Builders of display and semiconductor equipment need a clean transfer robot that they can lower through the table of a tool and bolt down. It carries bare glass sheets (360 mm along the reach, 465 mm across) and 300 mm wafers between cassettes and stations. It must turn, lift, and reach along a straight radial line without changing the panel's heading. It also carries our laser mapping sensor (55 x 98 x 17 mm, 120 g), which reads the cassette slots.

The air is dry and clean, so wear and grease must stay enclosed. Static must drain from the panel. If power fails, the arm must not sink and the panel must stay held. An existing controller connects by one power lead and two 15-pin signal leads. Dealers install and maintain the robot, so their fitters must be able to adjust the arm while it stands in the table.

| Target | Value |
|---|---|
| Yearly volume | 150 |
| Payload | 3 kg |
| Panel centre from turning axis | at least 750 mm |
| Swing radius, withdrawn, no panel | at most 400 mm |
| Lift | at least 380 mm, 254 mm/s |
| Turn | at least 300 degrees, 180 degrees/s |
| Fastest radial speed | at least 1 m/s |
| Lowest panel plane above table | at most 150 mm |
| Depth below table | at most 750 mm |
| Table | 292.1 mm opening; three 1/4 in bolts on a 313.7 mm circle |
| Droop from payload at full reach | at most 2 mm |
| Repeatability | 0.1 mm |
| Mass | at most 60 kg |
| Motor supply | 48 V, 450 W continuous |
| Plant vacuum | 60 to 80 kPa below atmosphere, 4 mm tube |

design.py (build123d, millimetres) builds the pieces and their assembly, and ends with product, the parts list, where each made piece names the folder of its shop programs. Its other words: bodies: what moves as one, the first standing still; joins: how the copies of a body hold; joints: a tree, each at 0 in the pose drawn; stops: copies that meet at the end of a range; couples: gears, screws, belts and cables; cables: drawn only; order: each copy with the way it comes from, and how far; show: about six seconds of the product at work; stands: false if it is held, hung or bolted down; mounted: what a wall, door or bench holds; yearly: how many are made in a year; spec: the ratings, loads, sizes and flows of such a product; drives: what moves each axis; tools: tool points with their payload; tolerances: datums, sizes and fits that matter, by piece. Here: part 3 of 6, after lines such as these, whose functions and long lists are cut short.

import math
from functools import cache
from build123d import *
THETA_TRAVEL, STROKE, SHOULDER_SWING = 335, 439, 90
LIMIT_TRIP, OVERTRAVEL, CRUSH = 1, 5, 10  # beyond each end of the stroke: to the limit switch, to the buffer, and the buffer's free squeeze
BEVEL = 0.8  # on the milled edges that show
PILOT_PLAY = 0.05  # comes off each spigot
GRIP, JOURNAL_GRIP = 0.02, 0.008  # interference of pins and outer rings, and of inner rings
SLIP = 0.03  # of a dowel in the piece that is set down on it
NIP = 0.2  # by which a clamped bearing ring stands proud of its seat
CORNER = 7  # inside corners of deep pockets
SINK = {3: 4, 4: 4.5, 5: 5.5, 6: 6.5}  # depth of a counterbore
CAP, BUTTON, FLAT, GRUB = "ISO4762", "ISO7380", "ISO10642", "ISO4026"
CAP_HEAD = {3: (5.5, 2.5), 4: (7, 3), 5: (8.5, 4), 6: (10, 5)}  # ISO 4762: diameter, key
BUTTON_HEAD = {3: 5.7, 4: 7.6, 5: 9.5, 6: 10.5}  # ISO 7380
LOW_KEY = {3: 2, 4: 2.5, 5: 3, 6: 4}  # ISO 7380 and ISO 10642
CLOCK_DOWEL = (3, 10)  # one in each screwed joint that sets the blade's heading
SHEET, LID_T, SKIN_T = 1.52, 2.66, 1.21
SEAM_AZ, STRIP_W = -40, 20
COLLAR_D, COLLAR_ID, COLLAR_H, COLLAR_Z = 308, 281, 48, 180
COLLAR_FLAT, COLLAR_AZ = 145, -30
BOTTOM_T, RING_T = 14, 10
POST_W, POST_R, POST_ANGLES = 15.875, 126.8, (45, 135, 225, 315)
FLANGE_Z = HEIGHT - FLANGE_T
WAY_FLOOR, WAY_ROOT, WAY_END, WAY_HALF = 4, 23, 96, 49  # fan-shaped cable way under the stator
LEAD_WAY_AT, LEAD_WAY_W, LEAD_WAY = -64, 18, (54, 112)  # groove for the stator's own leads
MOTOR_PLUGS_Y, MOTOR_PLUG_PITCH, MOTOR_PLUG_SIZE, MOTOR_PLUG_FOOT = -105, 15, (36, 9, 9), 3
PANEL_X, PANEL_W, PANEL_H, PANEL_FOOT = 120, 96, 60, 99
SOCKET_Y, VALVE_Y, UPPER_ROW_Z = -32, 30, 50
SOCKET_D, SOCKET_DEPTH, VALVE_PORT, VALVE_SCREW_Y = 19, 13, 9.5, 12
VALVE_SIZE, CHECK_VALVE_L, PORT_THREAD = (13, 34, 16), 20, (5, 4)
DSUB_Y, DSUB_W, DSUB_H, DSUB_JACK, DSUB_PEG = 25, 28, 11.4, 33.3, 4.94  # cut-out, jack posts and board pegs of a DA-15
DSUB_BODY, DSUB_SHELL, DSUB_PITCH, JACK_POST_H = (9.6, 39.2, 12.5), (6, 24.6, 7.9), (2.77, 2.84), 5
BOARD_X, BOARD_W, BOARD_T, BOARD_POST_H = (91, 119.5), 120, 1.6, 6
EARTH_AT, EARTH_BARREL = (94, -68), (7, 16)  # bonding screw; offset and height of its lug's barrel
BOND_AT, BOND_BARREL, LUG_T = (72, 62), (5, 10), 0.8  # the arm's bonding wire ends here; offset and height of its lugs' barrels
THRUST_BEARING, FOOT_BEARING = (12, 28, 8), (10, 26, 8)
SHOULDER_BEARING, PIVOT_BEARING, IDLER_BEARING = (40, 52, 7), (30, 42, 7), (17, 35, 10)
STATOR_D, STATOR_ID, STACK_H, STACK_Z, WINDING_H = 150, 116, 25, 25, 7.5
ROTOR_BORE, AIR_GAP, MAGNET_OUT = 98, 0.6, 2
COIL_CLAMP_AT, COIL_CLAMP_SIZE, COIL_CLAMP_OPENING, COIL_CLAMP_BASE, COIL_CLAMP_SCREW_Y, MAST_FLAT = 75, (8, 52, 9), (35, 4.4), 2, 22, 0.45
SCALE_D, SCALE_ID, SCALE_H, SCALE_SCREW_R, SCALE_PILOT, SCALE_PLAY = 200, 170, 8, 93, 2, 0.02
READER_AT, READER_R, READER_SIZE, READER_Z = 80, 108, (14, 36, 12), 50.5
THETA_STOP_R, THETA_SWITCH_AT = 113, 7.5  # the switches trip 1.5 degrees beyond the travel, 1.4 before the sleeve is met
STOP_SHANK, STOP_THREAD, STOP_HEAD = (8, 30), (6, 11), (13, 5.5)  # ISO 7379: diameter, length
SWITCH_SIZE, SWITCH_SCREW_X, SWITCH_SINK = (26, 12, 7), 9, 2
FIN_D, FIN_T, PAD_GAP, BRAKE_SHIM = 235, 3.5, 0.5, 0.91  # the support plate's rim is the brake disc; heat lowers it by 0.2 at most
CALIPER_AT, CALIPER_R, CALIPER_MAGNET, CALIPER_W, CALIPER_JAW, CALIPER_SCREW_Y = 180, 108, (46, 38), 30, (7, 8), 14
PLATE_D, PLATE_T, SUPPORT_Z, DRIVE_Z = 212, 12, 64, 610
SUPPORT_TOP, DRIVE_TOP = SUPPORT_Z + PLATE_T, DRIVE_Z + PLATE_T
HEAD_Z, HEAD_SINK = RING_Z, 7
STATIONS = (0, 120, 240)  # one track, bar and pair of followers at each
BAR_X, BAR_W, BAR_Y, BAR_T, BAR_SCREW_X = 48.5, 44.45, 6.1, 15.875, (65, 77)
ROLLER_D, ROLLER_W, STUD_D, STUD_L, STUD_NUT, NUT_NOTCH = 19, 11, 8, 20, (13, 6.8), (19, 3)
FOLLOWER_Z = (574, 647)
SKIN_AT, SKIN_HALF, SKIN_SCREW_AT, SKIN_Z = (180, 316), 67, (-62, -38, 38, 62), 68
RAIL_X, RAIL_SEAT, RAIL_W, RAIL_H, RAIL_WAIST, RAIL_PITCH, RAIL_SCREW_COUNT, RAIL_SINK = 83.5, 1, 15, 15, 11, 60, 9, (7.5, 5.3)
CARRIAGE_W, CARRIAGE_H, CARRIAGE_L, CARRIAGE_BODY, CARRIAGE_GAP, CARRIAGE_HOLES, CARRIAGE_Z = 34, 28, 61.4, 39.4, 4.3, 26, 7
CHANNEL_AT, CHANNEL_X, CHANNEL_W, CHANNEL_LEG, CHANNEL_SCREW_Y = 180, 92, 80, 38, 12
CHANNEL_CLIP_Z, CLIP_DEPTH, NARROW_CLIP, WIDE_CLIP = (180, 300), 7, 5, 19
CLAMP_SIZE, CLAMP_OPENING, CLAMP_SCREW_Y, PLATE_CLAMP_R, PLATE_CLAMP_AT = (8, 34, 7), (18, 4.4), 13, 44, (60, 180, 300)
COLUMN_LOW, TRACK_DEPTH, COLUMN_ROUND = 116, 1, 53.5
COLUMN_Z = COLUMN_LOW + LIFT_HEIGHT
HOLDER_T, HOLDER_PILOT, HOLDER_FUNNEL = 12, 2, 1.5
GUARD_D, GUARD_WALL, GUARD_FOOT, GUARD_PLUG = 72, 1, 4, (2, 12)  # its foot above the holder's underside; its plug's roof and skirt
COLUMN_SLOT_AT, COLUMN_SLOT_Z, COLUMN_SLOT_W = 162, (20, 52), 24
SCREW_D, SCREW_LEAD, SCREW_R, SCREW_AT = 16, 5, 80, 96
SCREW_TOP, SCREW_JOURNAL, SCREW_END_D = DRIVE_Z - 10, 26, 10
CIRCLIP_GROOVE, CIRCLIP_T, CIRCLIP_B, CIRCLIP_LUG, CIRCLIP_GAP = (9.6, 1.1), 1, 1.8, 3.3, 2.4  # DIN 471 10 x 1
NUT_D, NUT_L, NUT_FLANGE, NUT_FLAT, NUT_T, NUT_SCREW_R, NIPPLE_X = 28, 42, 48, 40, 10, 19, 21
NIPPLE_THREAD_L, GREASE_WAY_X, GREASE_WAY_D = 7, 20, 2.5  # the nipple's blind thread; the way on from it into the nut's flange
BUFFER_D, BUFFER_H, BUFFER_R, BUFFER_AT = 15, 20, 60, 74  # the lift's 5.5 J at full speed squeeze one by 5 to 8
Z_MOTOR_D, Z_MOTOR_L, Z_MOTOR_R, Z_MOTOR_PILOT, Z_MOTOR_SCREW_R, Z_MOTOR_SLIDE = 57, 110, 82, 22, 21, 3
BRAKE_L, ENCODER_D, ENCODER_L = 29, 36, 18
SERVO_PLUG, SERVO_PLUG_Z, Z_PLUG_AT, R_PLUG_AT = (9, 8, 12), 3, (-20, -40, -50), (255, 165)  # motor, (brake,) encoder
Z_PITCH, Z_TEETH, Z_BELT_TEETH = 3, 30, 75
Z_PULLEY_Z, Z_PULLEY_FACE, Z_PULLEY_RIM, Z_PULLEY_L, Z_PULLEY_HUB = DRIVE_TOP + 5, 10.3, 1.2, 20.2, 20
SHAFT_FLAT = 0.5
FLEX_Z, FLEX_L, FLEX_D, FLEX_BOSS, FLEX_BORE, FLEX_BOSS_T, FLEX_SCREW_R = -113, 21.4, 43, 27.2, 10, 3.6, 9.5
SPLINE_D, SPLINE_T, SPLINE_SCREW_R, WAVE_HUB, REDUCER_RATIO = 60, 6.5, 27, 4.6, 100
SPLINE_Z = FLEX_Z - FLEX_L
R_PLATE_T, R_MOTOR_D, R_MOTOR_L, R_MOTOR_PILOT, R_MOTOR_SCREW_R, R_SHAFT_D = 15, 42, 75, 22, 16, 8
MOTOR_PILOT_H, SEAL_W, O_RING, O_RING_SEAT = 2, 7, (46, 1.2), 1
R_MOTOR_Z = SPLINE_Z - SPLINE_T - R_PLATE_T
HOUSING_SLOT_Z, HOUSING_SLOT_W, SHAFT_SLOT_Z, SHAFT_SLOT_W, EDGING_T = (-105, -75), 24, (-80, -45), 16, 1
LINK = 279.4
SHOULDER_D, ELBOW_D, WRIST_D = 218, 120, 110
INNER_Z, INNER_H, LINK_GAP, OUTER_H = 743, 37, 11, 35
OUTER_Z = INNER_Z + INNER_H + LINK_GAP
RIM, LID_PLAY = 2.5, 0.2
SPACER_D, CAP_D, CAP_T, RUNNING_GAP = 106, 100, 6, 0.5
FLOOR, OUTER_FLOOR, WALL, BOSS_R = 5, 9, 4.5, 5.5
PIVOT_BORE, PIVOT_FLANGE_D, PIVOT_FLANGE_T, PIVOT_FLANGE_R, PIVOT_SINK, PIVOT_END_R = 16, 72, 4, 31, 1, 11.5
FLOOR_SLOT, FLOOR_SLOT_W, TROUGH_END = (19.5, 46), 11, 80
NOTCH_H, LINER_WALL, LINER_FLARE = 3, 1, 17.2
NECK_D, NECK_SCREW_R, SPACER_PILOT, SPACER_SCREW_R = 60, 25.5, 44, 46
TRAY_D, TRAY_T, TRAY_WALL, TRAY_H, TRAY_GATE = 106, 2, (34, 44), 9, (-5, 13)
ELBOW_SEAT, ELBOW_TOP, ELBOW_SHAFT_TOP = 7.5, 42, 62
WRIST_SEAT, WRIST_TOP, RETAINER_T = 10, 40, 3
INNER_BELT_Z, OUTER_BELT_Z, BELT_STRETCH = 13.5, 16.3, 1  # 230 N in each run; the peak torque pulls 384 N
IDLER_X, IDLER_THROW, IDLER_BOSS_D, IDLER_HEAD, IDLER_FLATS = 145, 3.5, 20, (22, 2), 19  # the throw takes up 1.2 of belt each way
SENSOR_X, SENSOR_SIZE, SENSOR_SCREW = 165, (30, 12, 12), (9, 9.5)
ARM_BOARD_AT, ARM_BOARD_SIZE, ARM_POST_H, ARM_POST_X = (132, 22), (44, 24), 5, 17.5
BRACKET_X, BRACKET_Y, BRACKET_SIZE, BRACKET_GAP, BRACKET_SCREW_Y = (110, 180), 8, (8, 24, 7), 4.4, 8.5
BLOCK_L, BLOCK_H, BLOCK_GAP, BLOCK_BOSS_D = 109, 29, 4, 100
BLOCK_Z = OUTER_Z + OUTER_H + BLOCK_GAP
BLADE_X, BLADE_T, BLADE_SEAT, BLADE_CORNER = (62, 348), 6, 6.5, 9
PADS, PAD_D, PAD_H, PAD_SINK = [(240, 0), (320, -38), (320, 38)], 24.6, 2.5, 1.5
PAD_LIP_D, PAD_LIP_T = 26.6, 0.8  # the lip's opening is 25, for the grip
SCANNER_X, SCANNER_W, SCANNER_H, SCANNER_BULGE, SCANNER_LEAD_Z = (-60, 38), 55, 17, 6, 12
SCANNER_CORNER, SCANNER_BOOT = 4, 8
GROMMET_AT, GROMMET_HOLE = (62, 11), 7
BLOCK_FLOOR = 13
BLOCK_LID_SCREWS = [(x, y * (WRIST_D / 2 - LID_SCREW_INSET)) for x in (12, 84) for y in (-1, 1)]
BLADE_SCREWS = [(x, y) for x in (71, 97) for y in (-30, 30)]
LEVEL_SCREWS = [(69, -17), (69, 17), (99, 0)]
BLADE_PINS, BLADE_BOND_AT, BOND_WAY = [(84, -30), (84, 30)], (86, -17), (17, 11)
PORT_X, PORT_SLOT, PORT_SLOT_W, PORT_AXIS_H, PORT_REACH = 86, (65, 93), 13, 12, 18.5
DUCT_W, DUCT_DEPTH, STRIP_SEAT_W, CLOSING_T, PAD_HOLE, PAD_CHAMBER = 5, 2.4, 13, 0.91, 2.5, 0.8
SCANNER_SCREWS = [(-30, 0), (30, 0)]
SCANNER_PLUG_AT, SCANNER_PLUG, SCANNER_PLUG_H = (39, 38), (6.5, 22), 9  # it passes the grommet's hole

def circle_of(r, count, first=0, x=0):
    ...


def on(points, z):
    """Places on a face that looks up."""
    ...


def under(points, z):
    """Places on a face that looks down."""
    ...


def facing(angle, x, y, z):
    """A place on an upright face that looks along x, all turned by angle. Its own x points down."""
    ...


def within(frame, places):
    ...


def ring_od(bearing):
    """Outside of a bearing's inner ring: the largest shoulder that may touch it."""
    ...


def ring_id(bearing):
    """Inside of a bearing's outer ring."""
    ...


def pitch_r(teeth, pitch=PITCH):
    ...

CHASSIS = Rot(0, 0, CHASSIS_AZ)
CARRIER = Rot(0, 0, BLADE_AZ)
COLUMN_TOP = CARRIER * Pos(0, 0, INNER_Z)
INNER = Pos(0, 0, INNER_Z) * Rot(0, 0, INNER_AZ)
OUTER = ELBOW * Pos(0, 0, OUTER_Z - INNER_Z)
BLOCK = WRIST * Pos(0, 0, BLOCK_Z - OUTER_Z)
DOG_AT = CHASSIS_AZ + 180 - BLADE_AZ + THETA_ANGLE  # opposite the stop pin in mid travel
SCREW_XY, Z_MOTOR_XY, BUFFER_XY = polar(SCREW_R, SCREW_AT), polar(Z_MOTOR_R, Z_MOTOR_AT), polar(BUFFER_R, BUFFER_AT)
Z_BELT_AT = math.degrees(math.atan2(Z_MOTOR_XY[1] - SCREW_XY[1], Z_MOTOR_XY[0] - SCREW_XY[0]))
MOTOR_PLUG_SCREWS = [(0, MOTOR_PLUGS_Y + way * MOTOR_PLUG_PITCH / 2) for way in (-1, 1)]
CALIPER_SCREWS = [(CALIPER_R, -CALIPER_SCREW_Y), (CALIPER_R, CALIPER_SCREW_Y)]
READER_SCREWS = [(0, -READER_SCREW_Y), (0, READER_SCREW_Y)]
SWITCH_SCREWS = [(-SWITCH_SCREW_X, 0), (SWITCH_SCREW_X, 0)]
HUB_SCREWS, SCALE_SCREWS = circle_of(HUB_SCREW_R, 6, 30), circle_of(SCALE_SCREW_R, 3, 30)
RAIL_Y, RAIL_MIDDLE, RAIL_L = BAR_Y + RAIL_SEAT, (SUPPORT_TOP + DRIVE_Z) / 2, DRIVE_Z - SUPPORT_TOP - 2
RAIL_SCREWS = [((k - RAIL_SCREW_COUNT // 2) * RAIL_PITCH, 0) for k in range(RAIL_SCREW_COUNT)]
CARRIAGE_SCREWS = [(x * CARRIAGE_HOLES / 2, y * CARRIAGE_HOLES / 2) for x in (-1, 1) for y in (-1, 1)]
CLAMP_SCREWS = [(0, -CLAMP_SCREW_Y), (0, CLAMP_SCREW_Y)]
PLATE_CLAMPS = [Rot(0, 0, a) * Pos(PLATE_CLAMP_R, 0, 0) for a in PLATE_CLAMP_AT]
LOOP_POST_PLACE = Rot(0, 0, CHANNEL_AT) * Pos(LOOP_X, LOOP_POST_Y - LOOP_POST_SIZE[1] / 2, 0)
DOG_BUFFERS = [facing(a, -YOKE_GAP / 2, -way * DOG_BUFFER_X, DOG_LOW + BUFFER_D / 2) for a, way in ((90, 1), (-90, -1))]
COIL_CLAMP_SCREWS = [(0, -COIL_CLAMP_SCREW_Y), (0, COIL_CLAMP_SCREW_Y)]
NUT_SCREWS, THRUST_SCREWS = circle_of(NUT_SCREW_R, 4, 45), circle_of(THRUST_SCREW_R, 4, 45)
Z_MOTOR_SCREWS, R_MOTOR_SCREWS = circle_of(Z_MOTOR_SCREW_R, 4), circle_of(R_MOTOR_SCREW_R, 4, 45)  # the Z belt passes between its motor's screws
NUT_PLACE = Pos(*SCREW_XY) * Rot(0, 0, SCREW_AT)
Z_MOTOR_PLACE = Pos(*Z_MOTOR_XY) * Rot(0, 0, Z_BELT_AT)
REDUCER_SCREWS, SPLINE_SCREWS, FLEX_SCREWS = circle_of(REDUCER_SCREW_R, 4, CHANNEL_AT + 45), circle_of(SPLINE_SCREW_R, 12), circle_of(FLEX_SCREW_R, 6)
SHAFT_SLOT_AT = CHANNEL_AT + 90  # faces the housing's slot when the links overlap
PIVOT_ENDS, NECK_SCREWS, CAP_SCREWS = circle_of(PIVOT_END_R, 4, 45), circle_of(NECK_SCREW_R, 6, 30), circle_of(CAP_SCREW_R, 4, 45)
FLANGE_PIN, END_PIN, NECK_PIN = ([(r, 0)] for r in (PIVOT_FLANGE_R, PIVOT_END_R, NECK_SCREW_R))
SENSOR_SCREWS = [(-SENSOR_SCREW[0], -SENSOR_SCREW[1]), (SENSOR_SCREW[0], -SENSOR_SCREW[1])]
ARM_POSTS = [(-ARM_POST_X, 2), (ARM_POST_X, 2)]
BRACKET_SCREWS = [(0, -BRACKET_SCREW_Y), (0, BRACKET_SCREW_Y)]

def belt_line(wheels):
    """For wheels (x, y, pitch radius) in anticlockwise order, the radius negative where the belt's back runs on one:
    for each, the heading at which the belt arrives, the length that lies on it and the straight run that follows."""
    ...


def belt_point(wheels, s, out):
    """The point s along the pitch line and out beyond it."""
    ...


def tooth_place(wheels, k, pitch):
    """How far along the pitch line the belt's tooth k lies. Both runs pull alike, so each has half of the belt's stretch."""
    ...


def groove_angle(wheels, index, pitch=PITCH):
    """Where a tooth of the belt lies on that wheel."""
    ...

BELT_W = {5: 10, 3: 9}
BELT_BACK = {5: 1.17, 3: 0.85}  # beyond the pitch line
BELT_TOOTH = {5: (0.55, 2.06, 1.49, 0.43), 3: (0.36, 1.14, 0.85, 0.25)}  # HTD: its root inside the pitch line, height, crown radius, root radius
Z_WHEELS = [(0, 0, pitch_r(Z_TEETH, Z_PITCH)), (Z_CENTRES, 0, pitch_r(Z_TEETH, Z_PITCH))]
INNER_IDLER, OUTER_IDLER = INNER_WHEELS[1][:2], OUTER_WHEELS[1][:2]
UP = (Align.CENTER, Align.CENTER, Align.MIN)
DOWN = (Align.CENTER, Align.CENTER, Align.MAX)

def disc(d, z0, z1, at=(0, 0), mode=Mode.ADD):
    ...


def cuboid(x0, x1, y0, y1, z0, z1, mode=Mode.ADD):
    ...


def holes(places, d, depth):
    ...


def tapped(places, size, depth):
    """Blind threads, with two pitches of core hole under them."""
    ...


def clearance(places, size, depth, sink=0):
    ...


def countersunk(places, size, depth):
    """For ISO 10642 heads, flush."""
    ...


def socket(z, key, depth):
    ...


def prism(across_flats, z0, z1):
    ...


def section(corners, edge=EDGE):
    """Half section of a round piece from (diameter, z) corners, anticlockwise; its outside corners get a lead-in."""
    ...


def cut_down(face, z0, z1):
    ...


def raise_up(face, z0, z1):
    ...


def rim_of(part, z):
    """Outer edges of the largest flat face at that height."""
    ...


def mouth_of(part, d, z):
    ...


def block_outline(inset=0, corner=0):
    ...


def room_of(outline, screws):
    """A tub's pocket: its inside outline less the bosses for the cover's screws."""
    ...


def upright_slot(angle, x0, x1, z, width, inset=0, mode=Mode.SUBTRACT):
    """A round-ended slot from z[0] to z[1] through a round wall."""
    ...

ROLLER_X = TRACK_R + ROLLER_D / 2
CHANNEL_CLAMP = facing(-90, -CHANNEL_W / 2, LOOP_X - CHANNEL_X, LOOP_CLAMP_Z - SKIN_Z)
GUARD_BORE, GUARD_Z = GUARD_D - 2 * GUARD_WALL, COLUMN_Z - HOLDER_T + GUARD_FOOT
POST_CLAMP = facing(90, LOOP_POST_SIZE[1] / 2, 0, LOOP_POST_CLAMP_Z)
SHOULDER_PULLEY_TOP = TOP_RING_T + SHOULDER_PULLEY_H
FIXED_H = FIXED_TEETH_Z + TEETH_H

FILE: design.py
def make_coil_tray():
    """Sits on the fixed pulley as the belt's upper flange. Hose and lead leave by the gate and lie round the wall in a flat spiral that takes the elbow's whole turn."""
    inside, outside = TRAY_WALL
    with BuildPart() as tray:
        revolve(section([(PIVOT_BORE, 0), (TRAY_D, 0), (TRAY_D, TRAY_T), (outside, TRAY_T), (outside, TRAY_H), (inside, TRAY_H), (inside, TRAY_T), (PIVOT_BORE, TRAY_T)]), Axis.Z)
        cuboid(-outside, 0, *TRAY_GATE, TRAY_T, TRAY_H, Mode.SUBTRACT)
        clearance(on(PIVOT_ENDS, TRAY_T), 3, TRAY_T)
    return tray.part


def make_wrist_retainer():
    """Preloads the wrist bearings through a shim."""
    with BuildPart() as retainer:
        outside = ring_od(PIVOT_BEARING)
        revolve(section([(PIVOT_BORE, 0), (outside, 0), (outside, RETAINER_T), (PIVOT_BORE, RETAINER_T)], edge=0), Axis.Z)
        clearance(on(PIVOT_ENDS, RETAINER_T), 3, RETAINER_T)
    return retainer.part


def make_idler_eccentric():
    """Turned by the flats of its head to tighten a belt, then clamped by its screw."""
    journal, _, width = IDLER_BEARING
    with BuildPart() as eccentric:
        head, top = IDLER_HEAD[0], width + IDLER_HEAD[1]
        revolve(section([(0, 0), (journal + JOURNAL_GRIP, 0), (journal + JOURNAL_GRIP, width), (head, width), (head, top), (0, top)]), Axis.Z)
        with Locations((0, 0, width)):
            with PolarLocations(IDLER_FLATS / 2, 2, 90):
                Box(head, head, IDLER_HEAD[1], align=(Align.MIN, Align.CENTER, Align.MIN), mode=Mode.SUBTRACT)
        holes(on([(IDLER_THROW, 0)], top), 4.2, top)
    return eccentric.part


def make_hose_bracket():
    with BuildPart() as bracket:
        Box(*BRACKET_SIZE, align=UP)
        Box(BRACKET_SIZE[0], FLOOR_SLOT_W - 1, BRACKET_GAP, align=UP, mode=Mode.SUBTRACT)
        clearance(on(BRACKET_SCREWS, BRACKET_SIZE[2]), 3, BRACKET_SIZE[2])
    return bracket.part


def make_arm_board():
    with BuildPart() as board:
        Box(*ARM_BOARD_SIZE, BOARD_T, align=UP)
        holes(on(ARM_POSTS, BOARD_T), 3.2, BOARD_T)
    return board.part


# ======== Wrist and blade ========
NECK_TOP = OUTER_Z + WRIST_TOP - BLOCK_Z
BOND_WAY_AT = (BLADE_BOND_AT[0] - BOND_BARREL[0] / 2, BLADE_BOND_AT[1])

def make_wrist_block():
    with BuildPart() as block:
        raise_up(block_outline(), 0, BLOCK_H)
        chamfer(rim_of(block, BLOCK_H), BEVEL)
        disc(BLOCK_BOSS_D, RUNNING_GAP - BLOCK_GAP, 0)
        cuboid(BLADE_X[0], BLOCK_L, -WRIST_D, WRIST_D, 0, BLADE_SEAT, Mode.SUBTRACT)  # rebate for the blade
        cut_down(block_outline(RIM, CORNER), BLOCK_H - LID_T, BLOCK_H)  # pocket and cover
        cut_down(room_of(block_outline(WALL), BLOCK_LID_SCREWS), BLOCK_FLOOR, BLOCK_H)
        disc(NECK_D, -BLOCK_GAP, NECK_TOP, mode=Mode.SUBTRACT)
        disc(ring_id(PIVOT_BEARING), 0, BLOCK_FLOOR, mode=Mode.SUBTRACT)
        chamfer(mouth_of(block, NECK_D, RUNNING_GAP - BLOCK_GAP), BEVEL)
        clearance(on(NECK_SCREWS + BLADE_SCREWS, BLOCK_FLOOR), 4, BLOCK_FLOOR)
        holes(on(LEVEL_SCREWS, BLOCK_FLOOR), 4, BLOCK_FLOOR)
        holes(on(NECK_PIN, BLOCK_FLOOR), CLOCK_DOWEL[0] + SLIP, BLOCK_FLOOR)
        holes(on(BLADE_PINS, BLOCK_FLOOR), CLOCK_DOWEL[0] - GRIP, BLOCK_FLOOR)
        with BuildSketch():  # ways for the vacuum elbow and the bonding lug, which are tightened in the blade first
            with Locations(BOND_WAY_AT):
                RectangleRounded(*BOND_WAY, 3.5)
            with Locations((sum(PORT_SLOT) / 2, 0)):
                RectangleRounded(PORT_SLOT[1] - PORT_SLOT[0], PORT_SLOT_W, 3.5)
        extrude(amount=BLOCK_FLOOR, mode=Mode.SUBTRACT)
        tapped(on(BLOCK_LID_SCREWS, BLOCK_H - LID_T), 3, 7.5)
    return block.part


def make_wrist_cover():
    with BuildPart() as cover:
        raise_up(block_outline(RIM + LID_PLAY, CORNER), 0, LID_T)
        countersunk(on(BLOCK_LID_SCREWS, LID_T), 3, LID_T)
        clearance(on(SCANNER_SCREWS, LID_T), 3, LID_T)
        holes(on([GROMMET_AT], LID_T), GROMMET_HOLE, LID_T)
    return cover.part


def duct_outline(width):
    """A tee from the vacuum port to all three pads."""
    with BuildSketch() as tee:
        with Locations(((PORT_X + PADS[1][0]) / 2, 0)):
            SlotCenterToCenter(PADS[1][0] - PORT_X, width)
        with Locations((PADS[1][0], 0)):
            SlotCenterToCenter(PADS[2][1] - PADS[1][1], width, rotation=90)
    return tee.sketch


def make_blade():
    """x is measured from the wrist's axis. The seats of pads, lug and screws are masked from the anodising, so that the pads, the blade and the block are earthed."""
    with BuildPart() as blade:
        with BuildSketch() as outline:
            with Locations((BLADE_X[0] + RUNNING_GAP, 0)):
                Rectangle(BLADE_X[1] - BLADE_X[0] - RUNNING_GAP, WRIST_D, align=(Align.MIN, Align.CENTER))
            fillet(outline.vertices().group_by(Axis.X)[-1], BLADE_CORNER)
        extrude(amount=BLADE_T)
        chamfer(rim_of(blade, 0), BEVEL)
        cut_down(duct_outline(STRIP_SEAT_W), 0, CLOSING_T)  # buried vacuum duct
        cut_down(duct_outline(DUCT_W), 0, DUCT_DEPTH)
        holes(on(PADS, BLADE_T), PAD_D, PAD_SINK)
        holes(on(PADS, BLADE_T), PAD_HOLE, BLADE_T)
        holes(on(BLADE_SCREWS, BLADE_T), 4, BLADE_T)
        holes(on([(PORT_X, 0)], BLADE_T), 5, BLADE_T)
        holes(on(BLADE_PINS, BLADE_T), CLOCK_DOWEL[0] + SLIP, BLADE_T)  # the dowels are short in it, so that it can still be levelled
        holes(on([BLADE_BOND_AT], BLADE_T), 3, BLADE_T)
    return blade.part


def make_closing_strip():
    """Bonded under the blade's duct."""
    with BuildPart() as strip:
        raise_up(duct_outline(STRIP_SEAT_W - 2 * LID_PLAY), 0, CLOSING_T)
    return strip.part


def make_suction_pad():
    """Static-dissipative fluoroelastomer, 70 Shore A, bonded with conductive epoxy; its soft lip seals on the panel and grips it."""
    floor = PAD_H - PAD_CHAMBER
    with BuildPart() as pad:
        foot, lip = PAD_D - 0.06, PAD_LIP_D - 2 * PAD_LIP_T
        revolve(section([(PAD_HOLE, 0), (foot, 0), (foot, PAD_SINK), (PAD_LIP_D, PAD_H - PAD_LIP_T), (PAD_LIP_D, PAD_H), (lip, PAD_H), (foot - 2 * PAD_LIP_T, floor), (PAD_HOLE, floor)], edge=0), Axis.Z)
    return pad.part


# ======== Bought parts ========
@cache
def make_screw(standard, size, length):
    """ISO 4762 cap, ISO 7380 button, ISO 10642 countersunk or ISO 4026 set screw."""
    shank = [(0, -length), (0.8 * size, -length), (size, 0.1 * size - length)]
    if standard == CAP:
        wide, key, top = *CAP_HEAD[size], size
        head = [(size, 0), (wide, 0), (wide, 0.9 * size), (wide - 0.2 * size, size)]
    elif standard == BUTTON:
        wide, key, top = BUTTON_HEAD[size], LOW_KEY[size], 0.55 * size
        head = [(size, 0), (wide, 0), (wide, 0.08 * size), (0.82 * wide, 0.36 * size), (0.5 * wide, top)]
    elif standard == FLAT:
        key, top = LOW_KEY[size], 0
        head = [(size, -0.62 * size), (2.24 * size, 0)]
    else:
        key, top, head = size / 2, 0, [(size, 0)]
    with BuildPart() as screw:
        revolve(section([*shank, *head, (0, top)], edge=0), Axis.Z)
        socket(top, key, 0.45 * size)
    return screw.part


@cache
def make_dowel(d, length):
    with BuildPart() as dowel:
        revolve(section([(0, 0), (d, 0), (d, length), (0, length)], edge=d / 10), Axis.Z)
    return dowel.part


@cache
def make_ring(bore, outside, length):
    """A sleeve, shim or washer."""
    with BuildPart() as ring:
        revolve(section([(bore, 0), (outside, 0), (outside, length), (bore, length)], edge=0), Axis.Z)
    return ring.part


@cache
def make_stop_screw():
    """ISO 7379; its shoulder seats at z = 0."""
    (shank, length), (size, threaded), (head, high) = STOP_SHANK, STOP_THREAD, STOP_HEAD
    with BuildPart() as screw:
        revolve(section([(0, -threaded), (size, -threaded), (size, 0), (shank - 0.02, 0), (shank - 0.02, length), (head, length), (head, length + high), (0, length + high)]), Axis.Z)
        socket(length + high, shank / 2, 3.3)
    return screw.part


@cache
def make_nut(size, across_flats, height):
    with BuildPart() as nut:
        add(prism(across_flats, 0, height))
        Hole(size / 2)
    return nut.part


@cache
def make_lug(size, barrel):
    """A crimped ring terminal, bent upright."""
    (x, top), neck = barrel, 1.5 * size
    with BuildPart() as lug:
        disc(2 * size, 0, LUG_T)
        cuboid(0, x + LUG_T / 2, -size / 2, size / 2, 0, LUG_T)
        cuboid(x - LUG_T / 2, x + LUG_T / 2, -size / 2, size / 2, 0, neck)
        disc(size + 0.5, neck, top, (x, 0))
        holes(on([(0, 0)], LUG_T), size + 0.3, LUG_T)
        holes(on([(x, 0)], top), 2.5, (top - neck) / 2)
    return lug.part


@cache
def make_standoff(size, across_flats, height, stud):
    with BuildPart() as standoff:
        add(prism(across_flats, 0, height))
        disc(size, -stud, 0)
        holes(on([(0, 0)], height), size, min(height - 0.5, 3 * size))
    return standoff.part


@cache
def make_inner_ring(bearing):
    bore, _, width = bearing
    land, groove = ring_od(bearing), 0.3 * (ring_od(bearing) - bore)
    with BuildPart() as ring:
        revolve(section([(bore, 0), (land, 0), (land, 0.3 * width), (land - groove, 0.5 * width), (land, 0.7 * width), (land, width), (bore, width)], edge=0.3), Axis.Z)
    return ring.part


@cache
def make_outer_ring(bearing):
    """With its balls and seals, drawn as one rib that runs in the inner ring's groove"""
    _, outside, width = bearing
    land, seal, groove = ring_id(bearing), ring_od(bearing) + 0.08, 0.3 * (ring_od(bearing) - bearing[0])
    with BuildPart() as ring:
        revolve(section([(land, 0), (outside, 0), (outside, width), (land, width), (land, width - 0.6), (seal, width - 0.6), (seal, 0.7 * width),
                         (seal - groove, 0.5 * width), (seal, 0.3 * width), (seal, 0.6), (land, 0.6)], edge=0.3), Axis.Z)
    return ring.part


def make_stator():
    with BuildPart() as stator:
        with BuildSketch():
            Circle(STATOR_D / 2)
            Circle(STATOR_ID / 2, mode=Mode.SUBTRACT)
            with PolarLocations(STATOR_ID / 2, 36):
                Rectangle(2.4, 1.2, mode=Mode.SUBTRACT)
        extrude(amount=STACK_H)
    return stator.part


def make_windings():
    """End windings, and the terminal with the Hall sensors' leads."""
    with BuildPart() as windings:
        for z in (-WINDING_H, STACK_H):
            revolve(section([(STATOR_ID + 3, z), (STATOR_D - 6, z), (STATOR_D - 6, z + WINDING_H), (STATOR_ID + 3, z + WINDING_H)], edge=2), Axis.Z)
        cuboid(STATOR_ID / 2 + 4, STATOR_D / 2 - 6, -6, 6, WAY_FLOOR + 1 - STACK_Z, -WINDING_H)
    return windings.part


def make_rotor():
    with BuildPart() as rotor:
        with BuildSketch():
            Circle(STATOR_ID / 2 - AIR_GAP)
            Circle(ROTOR_BORE / 2, mode=Mode.SUBTRACT)
            with PolarLocations(STATOR_ID / 2 - AIR_GAP, 42):
                Rectangle(8, 0.5, mode=Mode.SUBTRACT)
        extrude(amount=STACK_H + 2 * MAGNET_OUT)
    return rotor.part


def make_scale_ring():
    with BuildPart() as ring:
        revolve(section([(SCALE_ID, 0), (SCALE_D, 0), (SCALE_D, SCALE_H), (SCALE_ID, SCALE_H)]), Axis.Z)
        holes(on(SCALE_SCREWS, SCALE_H), 4, SCALE_H)
    return ring.part


def make_reader():
    with BuildPart() as reader:
        Box(*READER_SIZE, align=UP)
        cuboid(-READER_SIZE[0] / 2, 0.4 - READER_SIZE[0] / 2, -5, 5, 6, 11, Mode.SUBTRACT)
        clearance(on(READER_SCREWS, READER_SIZE[2]), 3, READER_SIZE[2], sink=SINK[3])
    return reader.part


@cache
def make_photo_switch():
    """Looks along z."""
    with BuildPart() as switch:
        Box(*SWITCH_SIZE, align=UP)
        holes(on([(0, -2.5), (0, 2.5)], SWITCH_SIZE[2]), 3.5, 0.5)
        clearance(on(SWITCH_SCREWS, SWITCH_SIZE[2]), 3, SWITCH_SIZE[2], sink=SWITCH_SINK)
    return switch.part


def make_home_switch():
    """Senses along z, from the middle of its top."""
    with BuildPart() as switch:
        Box(*SWITCH_SIZE, align=UP)
        holes(on([(0, 0)], SWITCH_SIZE[2]), 6, 0.1)
        clearance(on(SWITCH_SCREWS, SWITCH_SIZE[2]), 3, SWITCH_SIZE[2], sink=SWITCH_SINK)
    return switch.part


def make_theta_brake():
    """x is measured from theta's axis. Springs close it on the fin; it is drawn held open by its magnet."""
    (magnet, high), (deep, thick) = CALIPER_MAGNET, CALIPER_JAW
    fin, half, back = SUPPORT_Z - BOTTOM_T - BRAKE_SHIM, CALIPER_W / 2, CALIPER_R + magnet / 2
    with BuildPart() as caliper:
        disc(magnet, 0, high, (CALIPER_R, 0))
        cuboid(FIN_D / 2 - deep, back, -half, half, high, fin + FIN_T + PAD_GAP + thick)
        cuboid(0, FIN_D / 2 + 1.5, -half, half, fin - PAD_GAP, fin + FIN_T + PAD_GAP, Mode.SUBTRACT)
        holes(under(CALIPER_SCREWS, 0), 5, 10)
    return caliper.part


def make_motor_plugs():
    """One keyed plug for each motor, drawn mated; the leads run along x."""
    with BuildPart() as header:
        with Locations((0, MOTOR_PLUGS_Y, 0)):
            Box(MOTOR_PLUG_SIZE[0] / 2, 2 * MOTOR_PLUG_PITCH + MOTOR_PLUG_SIZE[1], MOTOR_PLUG_FOOT, align=UP)
            with Locations((0, 0, MOTOR_PLUG_FOOT)):
                with GridLocations(1, MOTOR_PLUG_PITCH, 1, 3):
                    Box(*MOTOR_PLUG_SIZE, align=UP)
        clearance(on(MOTOR_PLUG_SCREWS, MOTOR_PLUG_FOOT), 3, MOTOR_PLUG_FOOT)
    return header.part


def make_power_socket():
    """The flange bears on the panel's outside, z = 0."""
    with BuildPart() as plug:
        revolve(section([(0, -SOCKET_DEPTH), (SOCKET_D - 3, -SOCKET_DEPTH), (SOCKET_D - 3, -8), (SOCKET_D, -8), (SOCKET_D, 0), (SOCKET_D + 4, 0), (SOCKET_D + 4, 2),
                         (SOCKET_D + 1, 2), (SOCKET_D + 1, 6), (SOCKET_D - 3, 6), (SOCKET_D - 3, 0), (0, 0)], edge=0), Axis.Z)
        for at in circle_of(5.8, 9) + circle_of(2, 3):
            disc(1.6, 0, 5, at)
    return plug.part


def make_dsub(male):
    """A right-angle DA-15. Its flange bears on the panel at x = 0, and z = 0 lies on the board."""
    (deep, wide, high), (out, long, narrow), edge = DSUB_BODY, DSUB_SHELL, BOARD_X[1] - PANEL_X
    contacts = [facing(0, out, (k - (count - 1) / 2) * DSUB_PITCH[0], (high + row * DSUB_PITCH[1]) / 2) for count, row in ((8, 1), (7, -1)) for k in range(count)]
    with BuildPart() as connector:
        cuboid(edge - deep, 0, -wide / 2, wide / 2, 0, high)
        with BuildSketch(Plane.YZ * Pos(0, high / 2)) as shell:
            Trapezoid(long + 1, narrow, 80, rotation=180)
            fillet(shell.vertices(), 2.5)
        extrude(amount=out)
        if male:
            extrude(offset(shell.sketch, -0.4, mode=Mode.PRIVATE), amount=out, dir=(1, 0, 0), mode=Mode.SUBTRACT)
        with Locations(*contacts):
            Cylinder(0.5, out, align=DOWN, mode=Mode.ADD if male else Mode.SUBTRACT)
        for y in (-DSUB_JACK / 2, DSUB_JACK / 2):
            disc(3.1, -BOARD_T, 0, (edge - DSUB_PEG, y))
            holes([facing(0, 0, y, high / 2)], 3, 6)
    return connector.part


def make_valve():
    """Open from inlet to outlet while it has no current. Its inlet looks through the panel along +x; the outlet points the other way."""
    (deep, long, high), (port, threaded) = VALVE_SIZE, PORT_THREAD
    with BuildPart() as valve:
        cuboid(-deep, 0, -long / 2, long / 2, -high / 2, high / 2)
        with Locations(facing(180, deep, 0, 0)):
            Cylinder(VALVE_PORT / 2, 3, align=UP)
        holes([facing(180, deep + 3, 0, 0)], 4, 8)
        holes([facing(0, 0, 0, 0)], port, threaded + 1.5)
        holes([facing(0, 0, 0, 0)], 2, deep + 3)
        holes([facing(0, 0, way * VALVE_SCREW_Y, 0) for way in (-1, 1)], 3, 8)
    return valve.part


def make_check_valve():
    """The vacuum inlet: it seats on the valve at z = 0, and shuts when the supply fails. Its poppet is left out"""
    port, threaded = PORT_THREAD
    with BuildPart() as valve:
        disc(port, -threaded, 0)
        disc(VALVE_PORT, 0, CHECK_VALVE_L - 8)
        add(prism(10, CHECK_VALVE_L - 8, CHECK_VALVE_L - 2))
        disc(VALVE_PORT - 1, CHECK_VALVE_L - 2, CHECK_VALVE_L)
        holes(on([(0, 0)], CHECK_VALVE_L), 4, 12)
        holes(on([(0, 0)], CHECK_VALVE_L), 2, CHECK_VALVE_L + threaded)
    return valve.part


@cache
def make_cable_clip(opening):
    """Self-adhesive, on x = 0; the cables run along z. Its latch is drawn shut"""
    with BuildPart() as clip:
        cuboid(0, CLIP_DEPTH, -opening / 2 - 1.5, opening / 2 + 1.5, -5, 5)
        cuboid(1, CLIP_DEPTH - 1, -opening / 2, opening / 2, -5, 5, Mode.SUBTRACT)
    return clip.part


@cache
def make_cable_clamp():
    """The cables run along x. The foam pad that grips them is left out"""
    with BuildPart() as clamp:
        Box(*CLAMP_SIZE, align=UP)
        Box(CLAMP_SIZE[0], *CLAMP_OPENING, align=UP, mode=Mode.SUBTRACT)
        clearance(on(CLAMP_SCREWS, CLAMP_SIZE[2]), 3, CLAMP_SIZE[2])
    return clamp.part


def make_coil_clamp():
    """Base and cover, drawn as one; the ribbon runs along x. The foam pad that grips it is left out"""
    with BuildPart() as clamp:
        Box(*COIL_CLAMP_SIZE, align=UP)
        with Locations((0, 0, COIL_CLAMP_BASE)):
            Box(COIL_CLAMP_SIZE[0], *COIL_CLAMP_OPENING, align=UP, mode=Mode.SUBTRACT)
        clearance(on(COIL_CLAMP_SCREWS, COIL_CLAMP_SIZE[2]), 3, COIL_CLAMP_SIZE[2])
    return clamp.part


def make_guard_plug():
    """Bonded; its roof lies on the tube's end, z = 0."""
    (roof, depth), skirt = GUARD_PLUG, GUARD_BORE - 0.5
    with BuildPart() as plug:
        revolve(section([(0, 0), (skirt - 4, 0), (skirt - 4, -depth), (skirt, -depth), (skirt, 0), (GUARD_D, 0), (GUARD_D, roof), (0, roof)]), Axis.Z)
    return plug.part


def make_edging(bore, outside, z, width):
    """Lines a cable slot that looks along x through a round wall. Its lips are left out"""
    with BuildPart() as edging:
        upright_slot(0, 0, outside, z, width, PILOT_PLAY / 2, Mode.ADD)
        upright_slot(0, 0, outside, z, width, EDGING_T)
        disc(outside, *z, mode=Mode.INTERSECT)
        disc(bore, *z, mode=Mode.SUBTRACT)
    return edging.part


def rail_section(play=0):
    """Across the rail, which stands on z = 0; the balls run on the four slopes of its waist."""
    wide, waist = RAIL_W / 2 + play, RAIL_WAIST / 2 + play
    side = [(wide, 0), (wide, 4), (waist, 6), (waist, 9), (wide, 11), (wide, RAIL_H - 2), (waist, RAIL_H + play)]
    return Plane.YZ * Face(Wire.make_polygon(side + [(-x, y) for x, y in side[::-1]]))


def make_rail():
    """Lies along x on z = 0."""
    with BuildPart() as rail:
        extrude(rail_section(), amount=RAIL_L / 2, both=True)
        clearance(on(RAIL_SCREWS, RAIL_H), 4, RAIL_H)
        holes(on(RAIL_SCREWS, RAIL_H), *RAIL_SINK)
    return rail.part


def make_carriage():
    """Its preloaded balls are drawn as the faces that run on the rail"""
    with BuildPart() as carriage:
        with Locations((0, 0, CARRIAGE_GAP)):
            Box(CARRIAGE_BODY, CARRIAGE_W, CARRIAGE_H - CARRIAGE_GAP, align=UP)
            Box(CARRIAGE_L, CARRIAGE_W - 1, CARRIAGE_H - CARRIAGE_GAP - 1, align=UP)
        extrude(rail_section(0.002), amount=CARRIAGE_L, both=True, mode=Mode.SUBTRACT)
        holes(on(CARRIAGE_SCREWS, CARRIAGE_H), 4, 5)
    return carriage.part


ROLLER_GAP = BAR_Y - ROLLER_W / 2


@cache
def make_follower_stud():
    """z = 0 bears on the bar. The stud's 0.25 eccentricity to the roller is left out"""
    top = ROLLER_GAP + ROLLER_W
    with BuildPart() as stud:
        revolve(section([(0, -STUD_L), (STUD_D, -STUD_L), (STUD_D, 0), (15, 0), (15, ROLLER_GAP + 1.5), (11, ROLLER_GAP + 1.5), (11, top - 1.5), (15, top - 1.5), (15, top), (0, top)], edge=0.3), Axis.Z)
        socket(top, 4, 4)
    return stud.part


@cache
def make_follower_roller():
    low, top = ROLLER_GAP, ROLLER_GAP + ROLLER_W
    with BuildPart() as roller:
        revolve(section([(15.2, low), (ROLLER_D, low), (ROLLER_D, top), (15.2, top), (15.2, top - 1.55), (11.05, top - 1.55), (11.05, low + 1.55), (15.2, low + 1.55)], edge=0.3), Axis.Z)
    return roller.part


def make_ball_screw():
    """z = 0 is the shoulder under the fixed bearings."""
    foot, end = SUPPORT_TOP - SCREW_TOP, Z_PULLEY_Z + Z_PULLEY_L - SCREW_TOP
    clip, (groove, wide) = foot - FOOT_BEARING[2], CIRCLIP_GROOVE
    with BuildPart() as screw:
        journal, pin = THRUST_BEARING[0], FOOT_BEARING[0] + JOURNAL_GRIP
        revolve(section([(0, clip - 3), (pin, clip - 3), (pin, clip - wide), (groove, clip - wide), (groove, clip), (pin, clip), (pin, foot), (SCREW_D - 1.5, foot), (SCREW_D, foot + 0.75),
                         (SCREW_D, 0), (journal, 0), (journal, SCREW_JOURNAL + 1), (SCREW_END_D, SCREW_JOURNAL + 1), (SCREW_END_D, end), (0, end)]), Axis.Z)
        cuboid(SCREW_END_D / 2 - SHAFT_FLAT, SCREW_D, -SCREW_D, SCREW_D, end - 9, end, Mode.SUBTRACT)
    return screw.part


def make_circlip():
    inner, eye = CIRCLIP_GROOVE[0] / 2, CIRCLIP_GAP / 2 + 1.5
    with BuildPart() as ring:
        with BuildSketch():
            with Locations((0, 0.2 * CIRCLIP_B)):
                Circle(inner + 0.8 * CIRCLIP_B)
            Rectangle(2 * eye + 3, inner + CIRCLIP_LUG, align=(Align.CENTER, Align.MAX))
            Circle(inner + CIRCLIP_LUG, mode=Mode.INTERSECT)
            Circle(inner, mode=Mode.SUBTRACT)
            Rectangle(CIRCLIP_GAP, inner + CIRCLIP_LUG, align=(Align.CENTER, Align.MAX), mode=Mode.SUBTRACT)
            with Locations((-eye, -6), (eye, -6)):
                Circle(0.75, mode=Mode.SUBTRACT)
        extrude(amount=CIRCLIP_T)
    return ring.part


def make_ball_nut():
    """z = 0 seats under the holder."""
    with BuildPart() as nut:
        disc(NUT_FLANGE, -NUT_T, 0)
        Box(NUT_FLANGE, NUT_FLAT, NUT_T, align=DOWN, mode=Mode.INTERSECT)
        disc(NUT_D - 0.02, 0, NUT_L - NUT_T)
        chamfer(nut.edges().sort_by(Axis.Z)[-1], BEVEL)
        disc(SCREW_D + 0.06, -NUT_T, NUT_L, mode=Mode.SUBTRACT)
        clearance(on(NUT_SCREWS, 0), 5, NUT_T)
        holes(on([(GREASE_WAY_X, 0)], 0), GREASE_WAY_D, NUT_T / 2 + 1)  # grease way to the balls
        holes([facing(0, NIPPLE_X, 0, -NUT_T / 2)], 2, NIPPLE_X)
    return nut.part


def make_lock_nut():
    with BuildPart() as nut:
        journal, face = THRUST_BEARING[0], ring_od(THRUST_BEARING)
        revolve(section([(journal, 0), (face, 0), (face, 4), (journal, 4)], edge=0), Axis.Z)
        add(prism(17, 1, 8))
        Hole(journal / 2)
    return nut.part


def make_grease_nipple():
    with BuildPart() as nipple:
        add(prism(9, 0, 8))
        disc(6, -5.5, 0)
        with Locations(Pos(0, 0, 4.5) * Rot(0, 45, 0)):
            Cylinder(2.4, 11, align=UP)
            with Locations((0, 0, 8)):
                Cone(3.25, 2.3, 3.5, align=UP)
        holes(under([(0, 0)], -5.5), 2.5, 9)
    return nipple.part


@cache
def make_buffer():
    with BuildPart() as buffer:
        revolve(section([(0, -10), (4, -10), (4, 0), (BUFFER_D, 0), (BUFFER_D, BUFFER_H), (0, BUFFER_H)]), Axis.Z)
    return buffer.part


def servo_plug(d, length, angle=0):
    """A keyed socket with its plug, low on the side of a case that hangs below z = 0; the lead leaves downward on Z, and sideways on R."""
    with Locations(Rot(0, 0, angle) * Pos(d / 2 - 1, 0, SERVO_PLUG_Z - length)):
        Box(SERVO_PLUG[0] + 1, *SERVO_PLUG[1:], align=(Align.MIN, Align.CENTER, Align.MIN))


def servo_case(d, length, pilot, shaft, screws, size, plug_at):
    """The flange is z = 0 and the case hangs below it."""
    with BuildPart() as case:
        revolve(section([(shaft + 0.05, -length), (d, -length), (d, 0), (pilot - 0.03, 0), (pilot - 0.03, MOTOR_PILOT_H), (shaft + 0.05, MOTOR_PILOT_H), (shaft + 0.05, -8), (0.6 * d + 0.8, -8),
                         (0.6 * d + 0.8, 8 - length), (shaft + 0.05, 8 - length)]), Axis.Z)
        holes(on(screws, 0), size, 2 * size + 2)
        servo_plug(d, length, plug_at)
    return case.part


def armature(d, length, shaft):
    """Section of a servo's rotor and rear shaft, up to its flange."""
    return [(0, -length), (shaft, -length), (shaft, 8.05 - length), (0.6 * d, 8.05 - length), (0.6 * d, -8.05), (shaft, -8.05)]


def make_z_motor():
    return servo_case(Z_MOTOR_D, Z_MOTOR_L, Z_MOTOR_PILOT, SCREW_END_D, Z_MOTOR_SCREWS, 4, Z_PLUG_AT[0])


def make_z_armature():
    end = Z_PULLEY_Z + Z_PULLEY_L - DRIVE_Z
    with BuildPart() as rotor:
        revolve(section([*armature(Z_MOTOR_D, Z_MOTOR_L, SCREW_END_D), (SCREW_END_D, end), (0, end)], edge=0), Axis.Z)
        disc(SCREW_END_D - 2, -Z_MOTOR_L - BRAKE_L - ENCODER_L / 2, -Z_MOTOR_L)
        disc(40, -Z_MOTOR_L - 7, -Z_MOTOR_L - 2)  # brake disc
        cuboid(SCREW_END_D / 2 - SHAFT_FLAT, SCREW_D, -SCREW_D, SCREW_D, end - 9, end, Mode.SUBTRACT)
    return rotor.part


def make_z_brake():
    with BuildPart() as brake:
        outside = Z_MOTOR_D - 1
        revolve(section([(SCREW_END_D, -BRAKE_L), (outside, -BRAKE_L), (outside, 0), (SCREW_END_D + 2, 0), (SCREW_END_D + 2, -1.9), (42, -1.9), (42, -7.1), (SCREW_END_D, -7.1)]), Axis.Z)
        servo_plug(outside, BRAKE_L)
    return brake.part


@cache
def make_encoder():
    with BuildPart() as encoder:
        revolve(section([(0, -ENCODER_L), (ENCODER_D, -ENCODER_L), (ENCODER_D, 0), (SCREW_END_D, 0), (SCREW_END_D, -ENCODER_L / 2 - 1), (0, -ENCODER_L / 2 - 1)]), Axis.Z)
        servo_plug(ENCODER_D, ENCODER_L)
    return encoder.part


def make_r_motor():
    return servo_case(R_MOTOR_D, R_MOTOR_L, R_MOTOR_PILOT, SCREW_END_D, R_MOTOR_SCREWS, 3, R_PLUG_AT[0])


R_SHAFT_END = SPLINE_Z - R_MOTOR_Z


def make_r_armature():
    shoulder = R_PLATE_T - WAVE_HUB
    with BuildPart() as rotor:
        revolve(section([*armature(R_MOTOR_D, R_MOTOR_L, SCREW_END_D), (SCREW_END_D, shoulder), (R_SHAFT_D, shoulder), (R_SHAFT_D, R_SHAFT_END - 0.3), (0, R_SHAFT_END - 0.3)], edge=0), Axis.Z)
        disc(SCREW_END_D - 2, -R_MOTOR_L - ENCODER_L / 2, -R_MOTOR_L)
        cuboid(R_SHAFT_D / 2 - SHAFT_FLAT, SCREW_D, -SCREW_D, SCREW_D, shoulder, R_SHAFT_END, Mode.SUBTRACT)
        holes(on([(0, 0)], R_SHAFT_END), 4, 10.5)
    return rotor.part


def make_shaft_seal():
    """DIN 3760 A; its open side faces up, toward the grease."""
    lip, outside = SCREW_END_D - 0.1, R_MOTOR_PILOT + 0.1
    with BuildPart() as seal:
        revolve(section([(lip + 2, 0), (outside, 0), (outside, SEAL_W), (outside - 3, SEAL_W), (outside - 3, 1.5), (lip + 4, 1.5), (lip + 4, SEAL_W - 1), (lip + 1.5, SEAL_W - 1), (lip, SEAL_W - 2)]), Axis.Z)
    return seal.part


@cache
def make_o_ring():
    with BuildPart() as ring:
        Torus(sum(O_RING) / 2, O_RING[1] / 2)
    return ring.part


def make_circular_spline():
    with BuildPart() as ring:
        revolve(section([(FLEX_D + 0.2, -SPLINE_T), (SPLINE_D - 0.02, -SPLINE_T), (SPLINE_D - 0.02, 0), (FLEX_D + 0.2, 0)]), Axis.Z)
        clearance(on(SPLINE_SCREWS, 0), 3, SPLINE_T)
    return ring.part


def make_flexspline():
    with BuildPart() as cup:
        inside, floor = FLEX_D - 1.4, FLEX_L - FLEX_BOSS_T
        revolve(section([(inside, -SPLINE_T), (FLEX_D, -SPLINE_T), (FLEX_D, FLEX_L - 2), (FLEX_D - 3.4, FLEX_L - 0.3), (FLEX_BOSS, FLEX_L - 0.3), (FLEX_BOSS, FLEX_L), (FLEX_BORE, FLEX_L),
                         (FLEX_BORE, floor), (FLEX_BOSS, floor), (FLEX_BOSS, FLEX_L - 1), (inside - 2.6, FLEX_L - 1), (inside, FLEX_L - 2.3)], edge=0), Axis.Z)
        clearance(on(FLEX_SCREWS, FLEX_L), 5, FLEX_BOSS_T)
    return cup.part


def make_wave_generator():
    with BuildPart() as plug:
        cam, hub = FLEX_D - 1.6, -SPLINE_T - WAVE_HUB
        revolve(section([(0, hub), (18.8, hub), (18.8, 0.3 - SPLINE_T), (cam, 0.3 - SPLINE_T), (cam, 0), (0, 0)]), Axis.Z)
        with BuildSketch(Plane.XY.offset(hub)):  # bore with a flat
            Circle(R_SHAFT_D / 2 + 0.01)
            with Locations((R_SHAFT_D / 2 - SHAFT_FLAT + 0.01, 0)):
                Rectangle(R_SHAFT_D, R_SHAFT_D, align=(Align.MIN, Align.CENTER), mode=Mode.SUBTRACT)
        extrude(amount=-hub, mode=Mode.SUBTRACT)
    return plug.part


Z_SET_Z = Z_PULLEY_L - 3.75


@cache
def make_z_pulley():
    tips, top = pitch_r(Z_TEETH, Z_PITCH) - 0.38, 2 * Z_PULLEY_RIM + Z_PULLEY_FACE
    with BuildPart() as pulley:
        with BuildSketch():
            Circle(tips)
            with PolarLocations(tips, Z_TEETH):
                Rectangle(2.56, 2, mode=Mode.SUBTRACT)
        extrude(amount=top)
        disc(32, 0, Z_PULLEY_RIM)
        disc(32, top - Z_PULLEY_RIM, top)
        disc(Z_PULLEY_HUB, top, Z_PULLEY_L)
        Hole(SCREW_END_D / 2 + 0.01)
        holes([facing(0, Z_PULLEY_HUB / 2, 0, Z_SET_Z)], 4, Z_PULLEY_HUB / 2)
    return pulley.part

def make_belt(wheels, teeth, pitch):
    root, high, crown, radius = BELT_TOOTH[pitch]
    rise = high - crown - radius
    half = math.sqrt((crown + radius) ** 2 - rise ** 2)
    side = [(half, 0), (half - radius / math.sqrt(2), radius - radius / math.sqrt(2)), (half * crown / (crown + radius), radius + rise * radius / (crown + radius))]
    tooth = [(-along, depth) for along, depth in side] + [(0, high)] + side[::-1]
    rows = [[belt_point(wheels, tooth_place(wheels, k, pitch) + along, -root - depth) for along, depth in tooth] for k in range(-8, teeth - 8)]
    inside = Wire([edge for row, onward in zip(rows, rows[1:] + rows[:1])
                   for edge in (*[Edge.make_three_point_arc(*row[k:k + 3]) for k in (0, 2, 4)], Edge.make_line(row[-1], onward[0]))])
    with BuildPart() as belt:
        with BuildLine() as back:
            s = 0
            for _, wrap, run in belt_line(wheels):
                start, middle, end, onward = (belt_point(wheels, s + step, BELT_BACK[pitch]) for step in (0, wrap / 2, wrap, wrap + run))
                ThreePointArc(start, middle, end)
                Line(end, onward)
                s += wrap + run
        raise_up(Face(back.wire(), [inside]), -BELT_W[pitch] / 2, BELT_W[pitch] / 2)
    return belt.part


def make_vacuum_sensor():
    """In the line, with a push-in port at each end and its threshold screw on top."""
    long, wide, high = SENSOR_SIZE
    with BuildPart() as sensor:
        Box(*SENSOR_SIZE, align=UP)
        cuboid(-long / 2 + 2, long / 2 - 2, -SENSOR_SCREW[1] - 3.5, 0, 0, 2)
        holes([facing(0, long / 2, 0, high / 2), facing(180, long / 2, 0, high / 2)], 4, 10)
        holes([facing(0, long / 2, 0, high / 2)], 2, long)
        holes(on([(-8, 0)], high), 4, 1)
        clearance(on(SENSOR_SCREWS, 2), 3, 2)
    return sensor.part


def make_vacuum_elbow():
    """The tube goes in from +x."""
    with BuildPart() as elbow:
        add(prism(8, 0, 4))
        disc(5, -4, 0)
        disc(8, 4, PORT_AXIS_H)
        with Locations(facing(0, -5.25, 0, PORT_AXIS_H)):
            Cylinder(5.25, PORT_REACH + 5.25, align=UP)
        holes([facing(0, PORT_REACH, 0, PORT_AXIS_H)], 4, 15)
        holes([facing(0, PORT_REACH, 0, PORT_AXIS_H)], 2.4, PORT_REACH + 2)
        holes(under([(0, 0)], -4), 2.5, PORT_AXIS_H + 4)
    return elbow.part


def make_scanner():
    """Looks along -x, away from the blade."""
    nose, back = SCANNER_X
    corner = nose + SCANNER_BULGE
    with BuildPart() as scanner:
        with BuildSketch():
            with BuildLine():
                Polyline((corner, -SCANNER_W / 2), (back, -SCANNER_W / 2), (back, SCANNER_W / 2), (corner, SCANNER_W / 2))
                ThreePointArc((corner, SCANNER_W / 2), (nose, 0), (corner, -SCANNER_W / 2))
            make_face()
        extrude(amount=SCANNER_H)
        chamfer(scanner.edges().filter_by(Axis.Z).group_by(Axis.X)[-1], SCANNER_CORNER)
        chamfer(rim_of(scanner, SCANNER_H), BEVEL)
        cuboid(nose, nose + 4, -20, 20, 5, 12, Mode.SUBTRACT)  # window
        holes([facing(-90, SCANNER_W / 2, x, z) for x, z in ((0, 6), (0, 12), (17, 11))], 4.5, 1)  # lamps and gain screw
        with Locations(facing(0, back, 0, SCANNER_LEAD_Z)):
            Cylinder(3.5, 3, align=UP)
            Cone(3, 2, SCANNER_BOOT, align=UP)  # the lead's boot
        holes(under(SCANNER_SCREWS, 0), 3, 8)
    return scanner.part


def make_scanner_plug():
    """Drawn mated, on its self-adhesive saddle; the leads run along x."""
    d, length = SCANNER_PLUG
    with BuildPart() as plug:
        Box(length / 2, d - 1, SCANNER_PLUG_H, align=UP)
        with Locations(facing(0, 0, 0, SCANNER_PLUG_H)):
            Cylinder(d / 2, length)
    return plug.part


def make_liner(length):
    """Keeps hose and lead from chafing as they twist in a pivot; it hangs by its flare."""
    with BuildPart() as liner:
        outside, bore = PIVOT_BORE + 0.1, PIVOT_BORE - 2 * LINER_WALL
        revolve(section([(bore, 0), (outside, 0), (outside, length), (LINER_FLARE, length), (LINER_FLARE, length + LINER_WALL), (bore, length + LINER_WALL)], edge=0.3), Axis.Z)
    return liner.part


def make_grommet():
    with BuildPart() as grommet:
        lip = GROMMET_HOLE + 6
        revolve(section([(4, -1.5), (lip, -1.5), (lip, 0), (GROMMET_HOLE, 0), (GROMMET_HOLE, LID_T), (lip, LID_T), (lip, LID_T + 1.5), (4, LID_T + 1.5)]), Axis.Z)
    return grommet.part


# ======== Where the copies stand ========
def at(frame, z):
    return frame * Pos(0, 0, z)


SEAM, COLLAR = Rot(0, 0, SEAM_AZ), Rot(0, 0, COLLAR_AZ) * Pos(0, 0, COLLAR_Z)
POST_PLACES = [CHASSIS * Rot(0, 0, a) * Pos(POST_R, 0, 0) for a in POST_ANGLES]
LEAD_POSTS = [(POST_PLACES[3], 1), (POST_PLACES[0], -1)]  # the theta switches' leads climb their near sides
STATOR = CHASSIS * Rot(0, 0, LEAD_WAY_AT)
READER = CHASSIS * Rot(0, 0, READER_AT) * Pos(READER_R, 0, 0)
CALIPER = CHASSIS * Rot(0, 0, CALIPER_AT)
SOCKET = CHASSIS * facing(0, PANEL_X + SHEET, SOCKET_Y, UPPER_ROW_Z)
VALVE = CHASSIS * Pos(PANEL_X, VALVE_Y, UPPER_ROW_Z)
THETA_STOP = CHASSIS * Pos(THETA_STOP_R, 0, FLANGE_Z + NIP) * Rot(180, 0, 0)
EARTH = CHASSIS * Pos(*EARTH_AT, BOTTOM_T)
STATION_PLACES = [CARRIER * Rot(0, 0, a) for a in STATIONS]
BAR_FACE = BAR_Y + BAR_T
FOLLOWERS = [station * Pos(ROLLER_X, BAR_Y, z) * Rot(90, 0, 0) for z in FOLLOWER_Z for station in STATION_PLACES]
DOG = CARRIER * Rot(0, 0, DOG_AT) * Pos(0, 0, HEAD_Z)
CHANNEL = CARRIER * Rot(0, 0, CHANNEL_AT)
SKINS = [CARRIER * Rot(0, 0, a - 180) * Pos(0, 0, SKIN_Z) for a in SKIN_AT]
RAIL, CARRIAGE = (CARRIER * facing(-90, -RAIL_Y, RAIL_X, z) for z in (RAIL_MIDDLE, COLUMN_Z + CARRIAGE_Z))
LOOP_POST = at(CARRIER * LOOP_POST_PLACE, COLUMN_Z)
CLAMPS = [*within(at(CARRIER, SUPPORT_TOP), PLATE_CLAMPS), CHANNEL * Pos(CHANNEL_X, 0, SKIN_Z) * CHANNEL_CLAMP, LOOP_POST * POST_CLAMP]
SCREW_AXIS, BUFFER_AXIS = CARRIER * NUT_PLACE, CARRIER * Pos(*BUFFER_XY)
BUFFER_POST_H, BUFFER_SPACER_H = DRIVE_Z - (COLUMN_LOW + STROKE + OVERTRAVEL + BUFFER_H), COLUMN_LOW - HOLDER_T - OVERTRAVEL - BUFFER_H - SUPPORT_TOP
BUFFERS = [at(BUFFER_AXIS, SUPPORT_TOP + BUFFER_SPACER_H), at(BUFFER_AXIS, DRIVE_Z - BUFFER_POST_H) * Rot(180, 0, 0), *within(DOG, DOG_BUFFERS)]
HOLDER_Z = COLUMN_Z - HOLDER_T
Z_MOTOR = at(CARRIER * Z_MOTOR_PLACE, DRIVE_Z)
Z_BELT = CARRIER * Pos(*SCREW_XY) * Rot(0, 0, Z_BELT_AT)
Z_SHAFTS = [Z_BELT * Pos(x, y) * Rot(0, 0, groove_angle(Z_WHEELS, k, Z_PITCH) + 180 * k) for k, (x, y, _) in enumerate(Z_WHEELS)]
R_MOTOR, SPLINE = at(COLUMN_TOP, R_MOTOR_Z), at(COLUMN_TOP, SPLINE_Z)
Z_BRAKE, Z_ENCODER = (at(Z_MOTOR, -depth) * Rot(0, 0, a) for depth, a in zip((Z_MOTOR_L, Z_MOTOR_L + BRAKE_L), Z_PLUG_AT[1:]))
R_ENCODER = at(R_MOTOR, -R_MOTOR_L) * Rot(0, 0, R_PLUG_AT[1])
COLUMN_SLOT, HOUSING_SLOT, SHAFT_SLOT = at(CARRIER, COLUMN_Z) * Rot(0, 0, COLUMN_SLOT_AT), at(CHANNEL, INNER_Z), INNER * Rot(0, 0, SHAFT_SLOT_AT)
FLAG, STRIKER = (at(COLUMN_TOP, SHOULDER_PULLEY_TOP) * Rot(0, 0, a) for a in (-90, 90))
PIVOTS = [link * Pos(LINK, 0, 0) for link in (INNER, OUTER)]
IDLERS = [link * Pos(*xy, z - IDLER_BEARING[2] / 2) for link, xy, z in ((INNER, INNER_IDLER, INNER_BELT_Z), (OUTER, OUTER_IDLER, OUTER_BELT_Z))]
SENSOR, ARM_BOARD = INNER * Pos(SENSOR_X, 0, FLOOR), INNER * Pos(*ARM_BOARD_AT, FLOOR + ARM_POST_H)
TRAY = at(PIVOTS[0], ELBOW_TOP + FIXED_H)
BRACKETS = [OUTER * Pos(x, BRACKET_Y, OUTER_FLOOR) for x in BRACKET_X]
BLADE = at(BLOCK, BLADE_SEAT - BLADE_T)
WRIST_PLUG = BLOCK * Pos(*SCANNER_PLUG_AT, BLOCK_FLOOR)
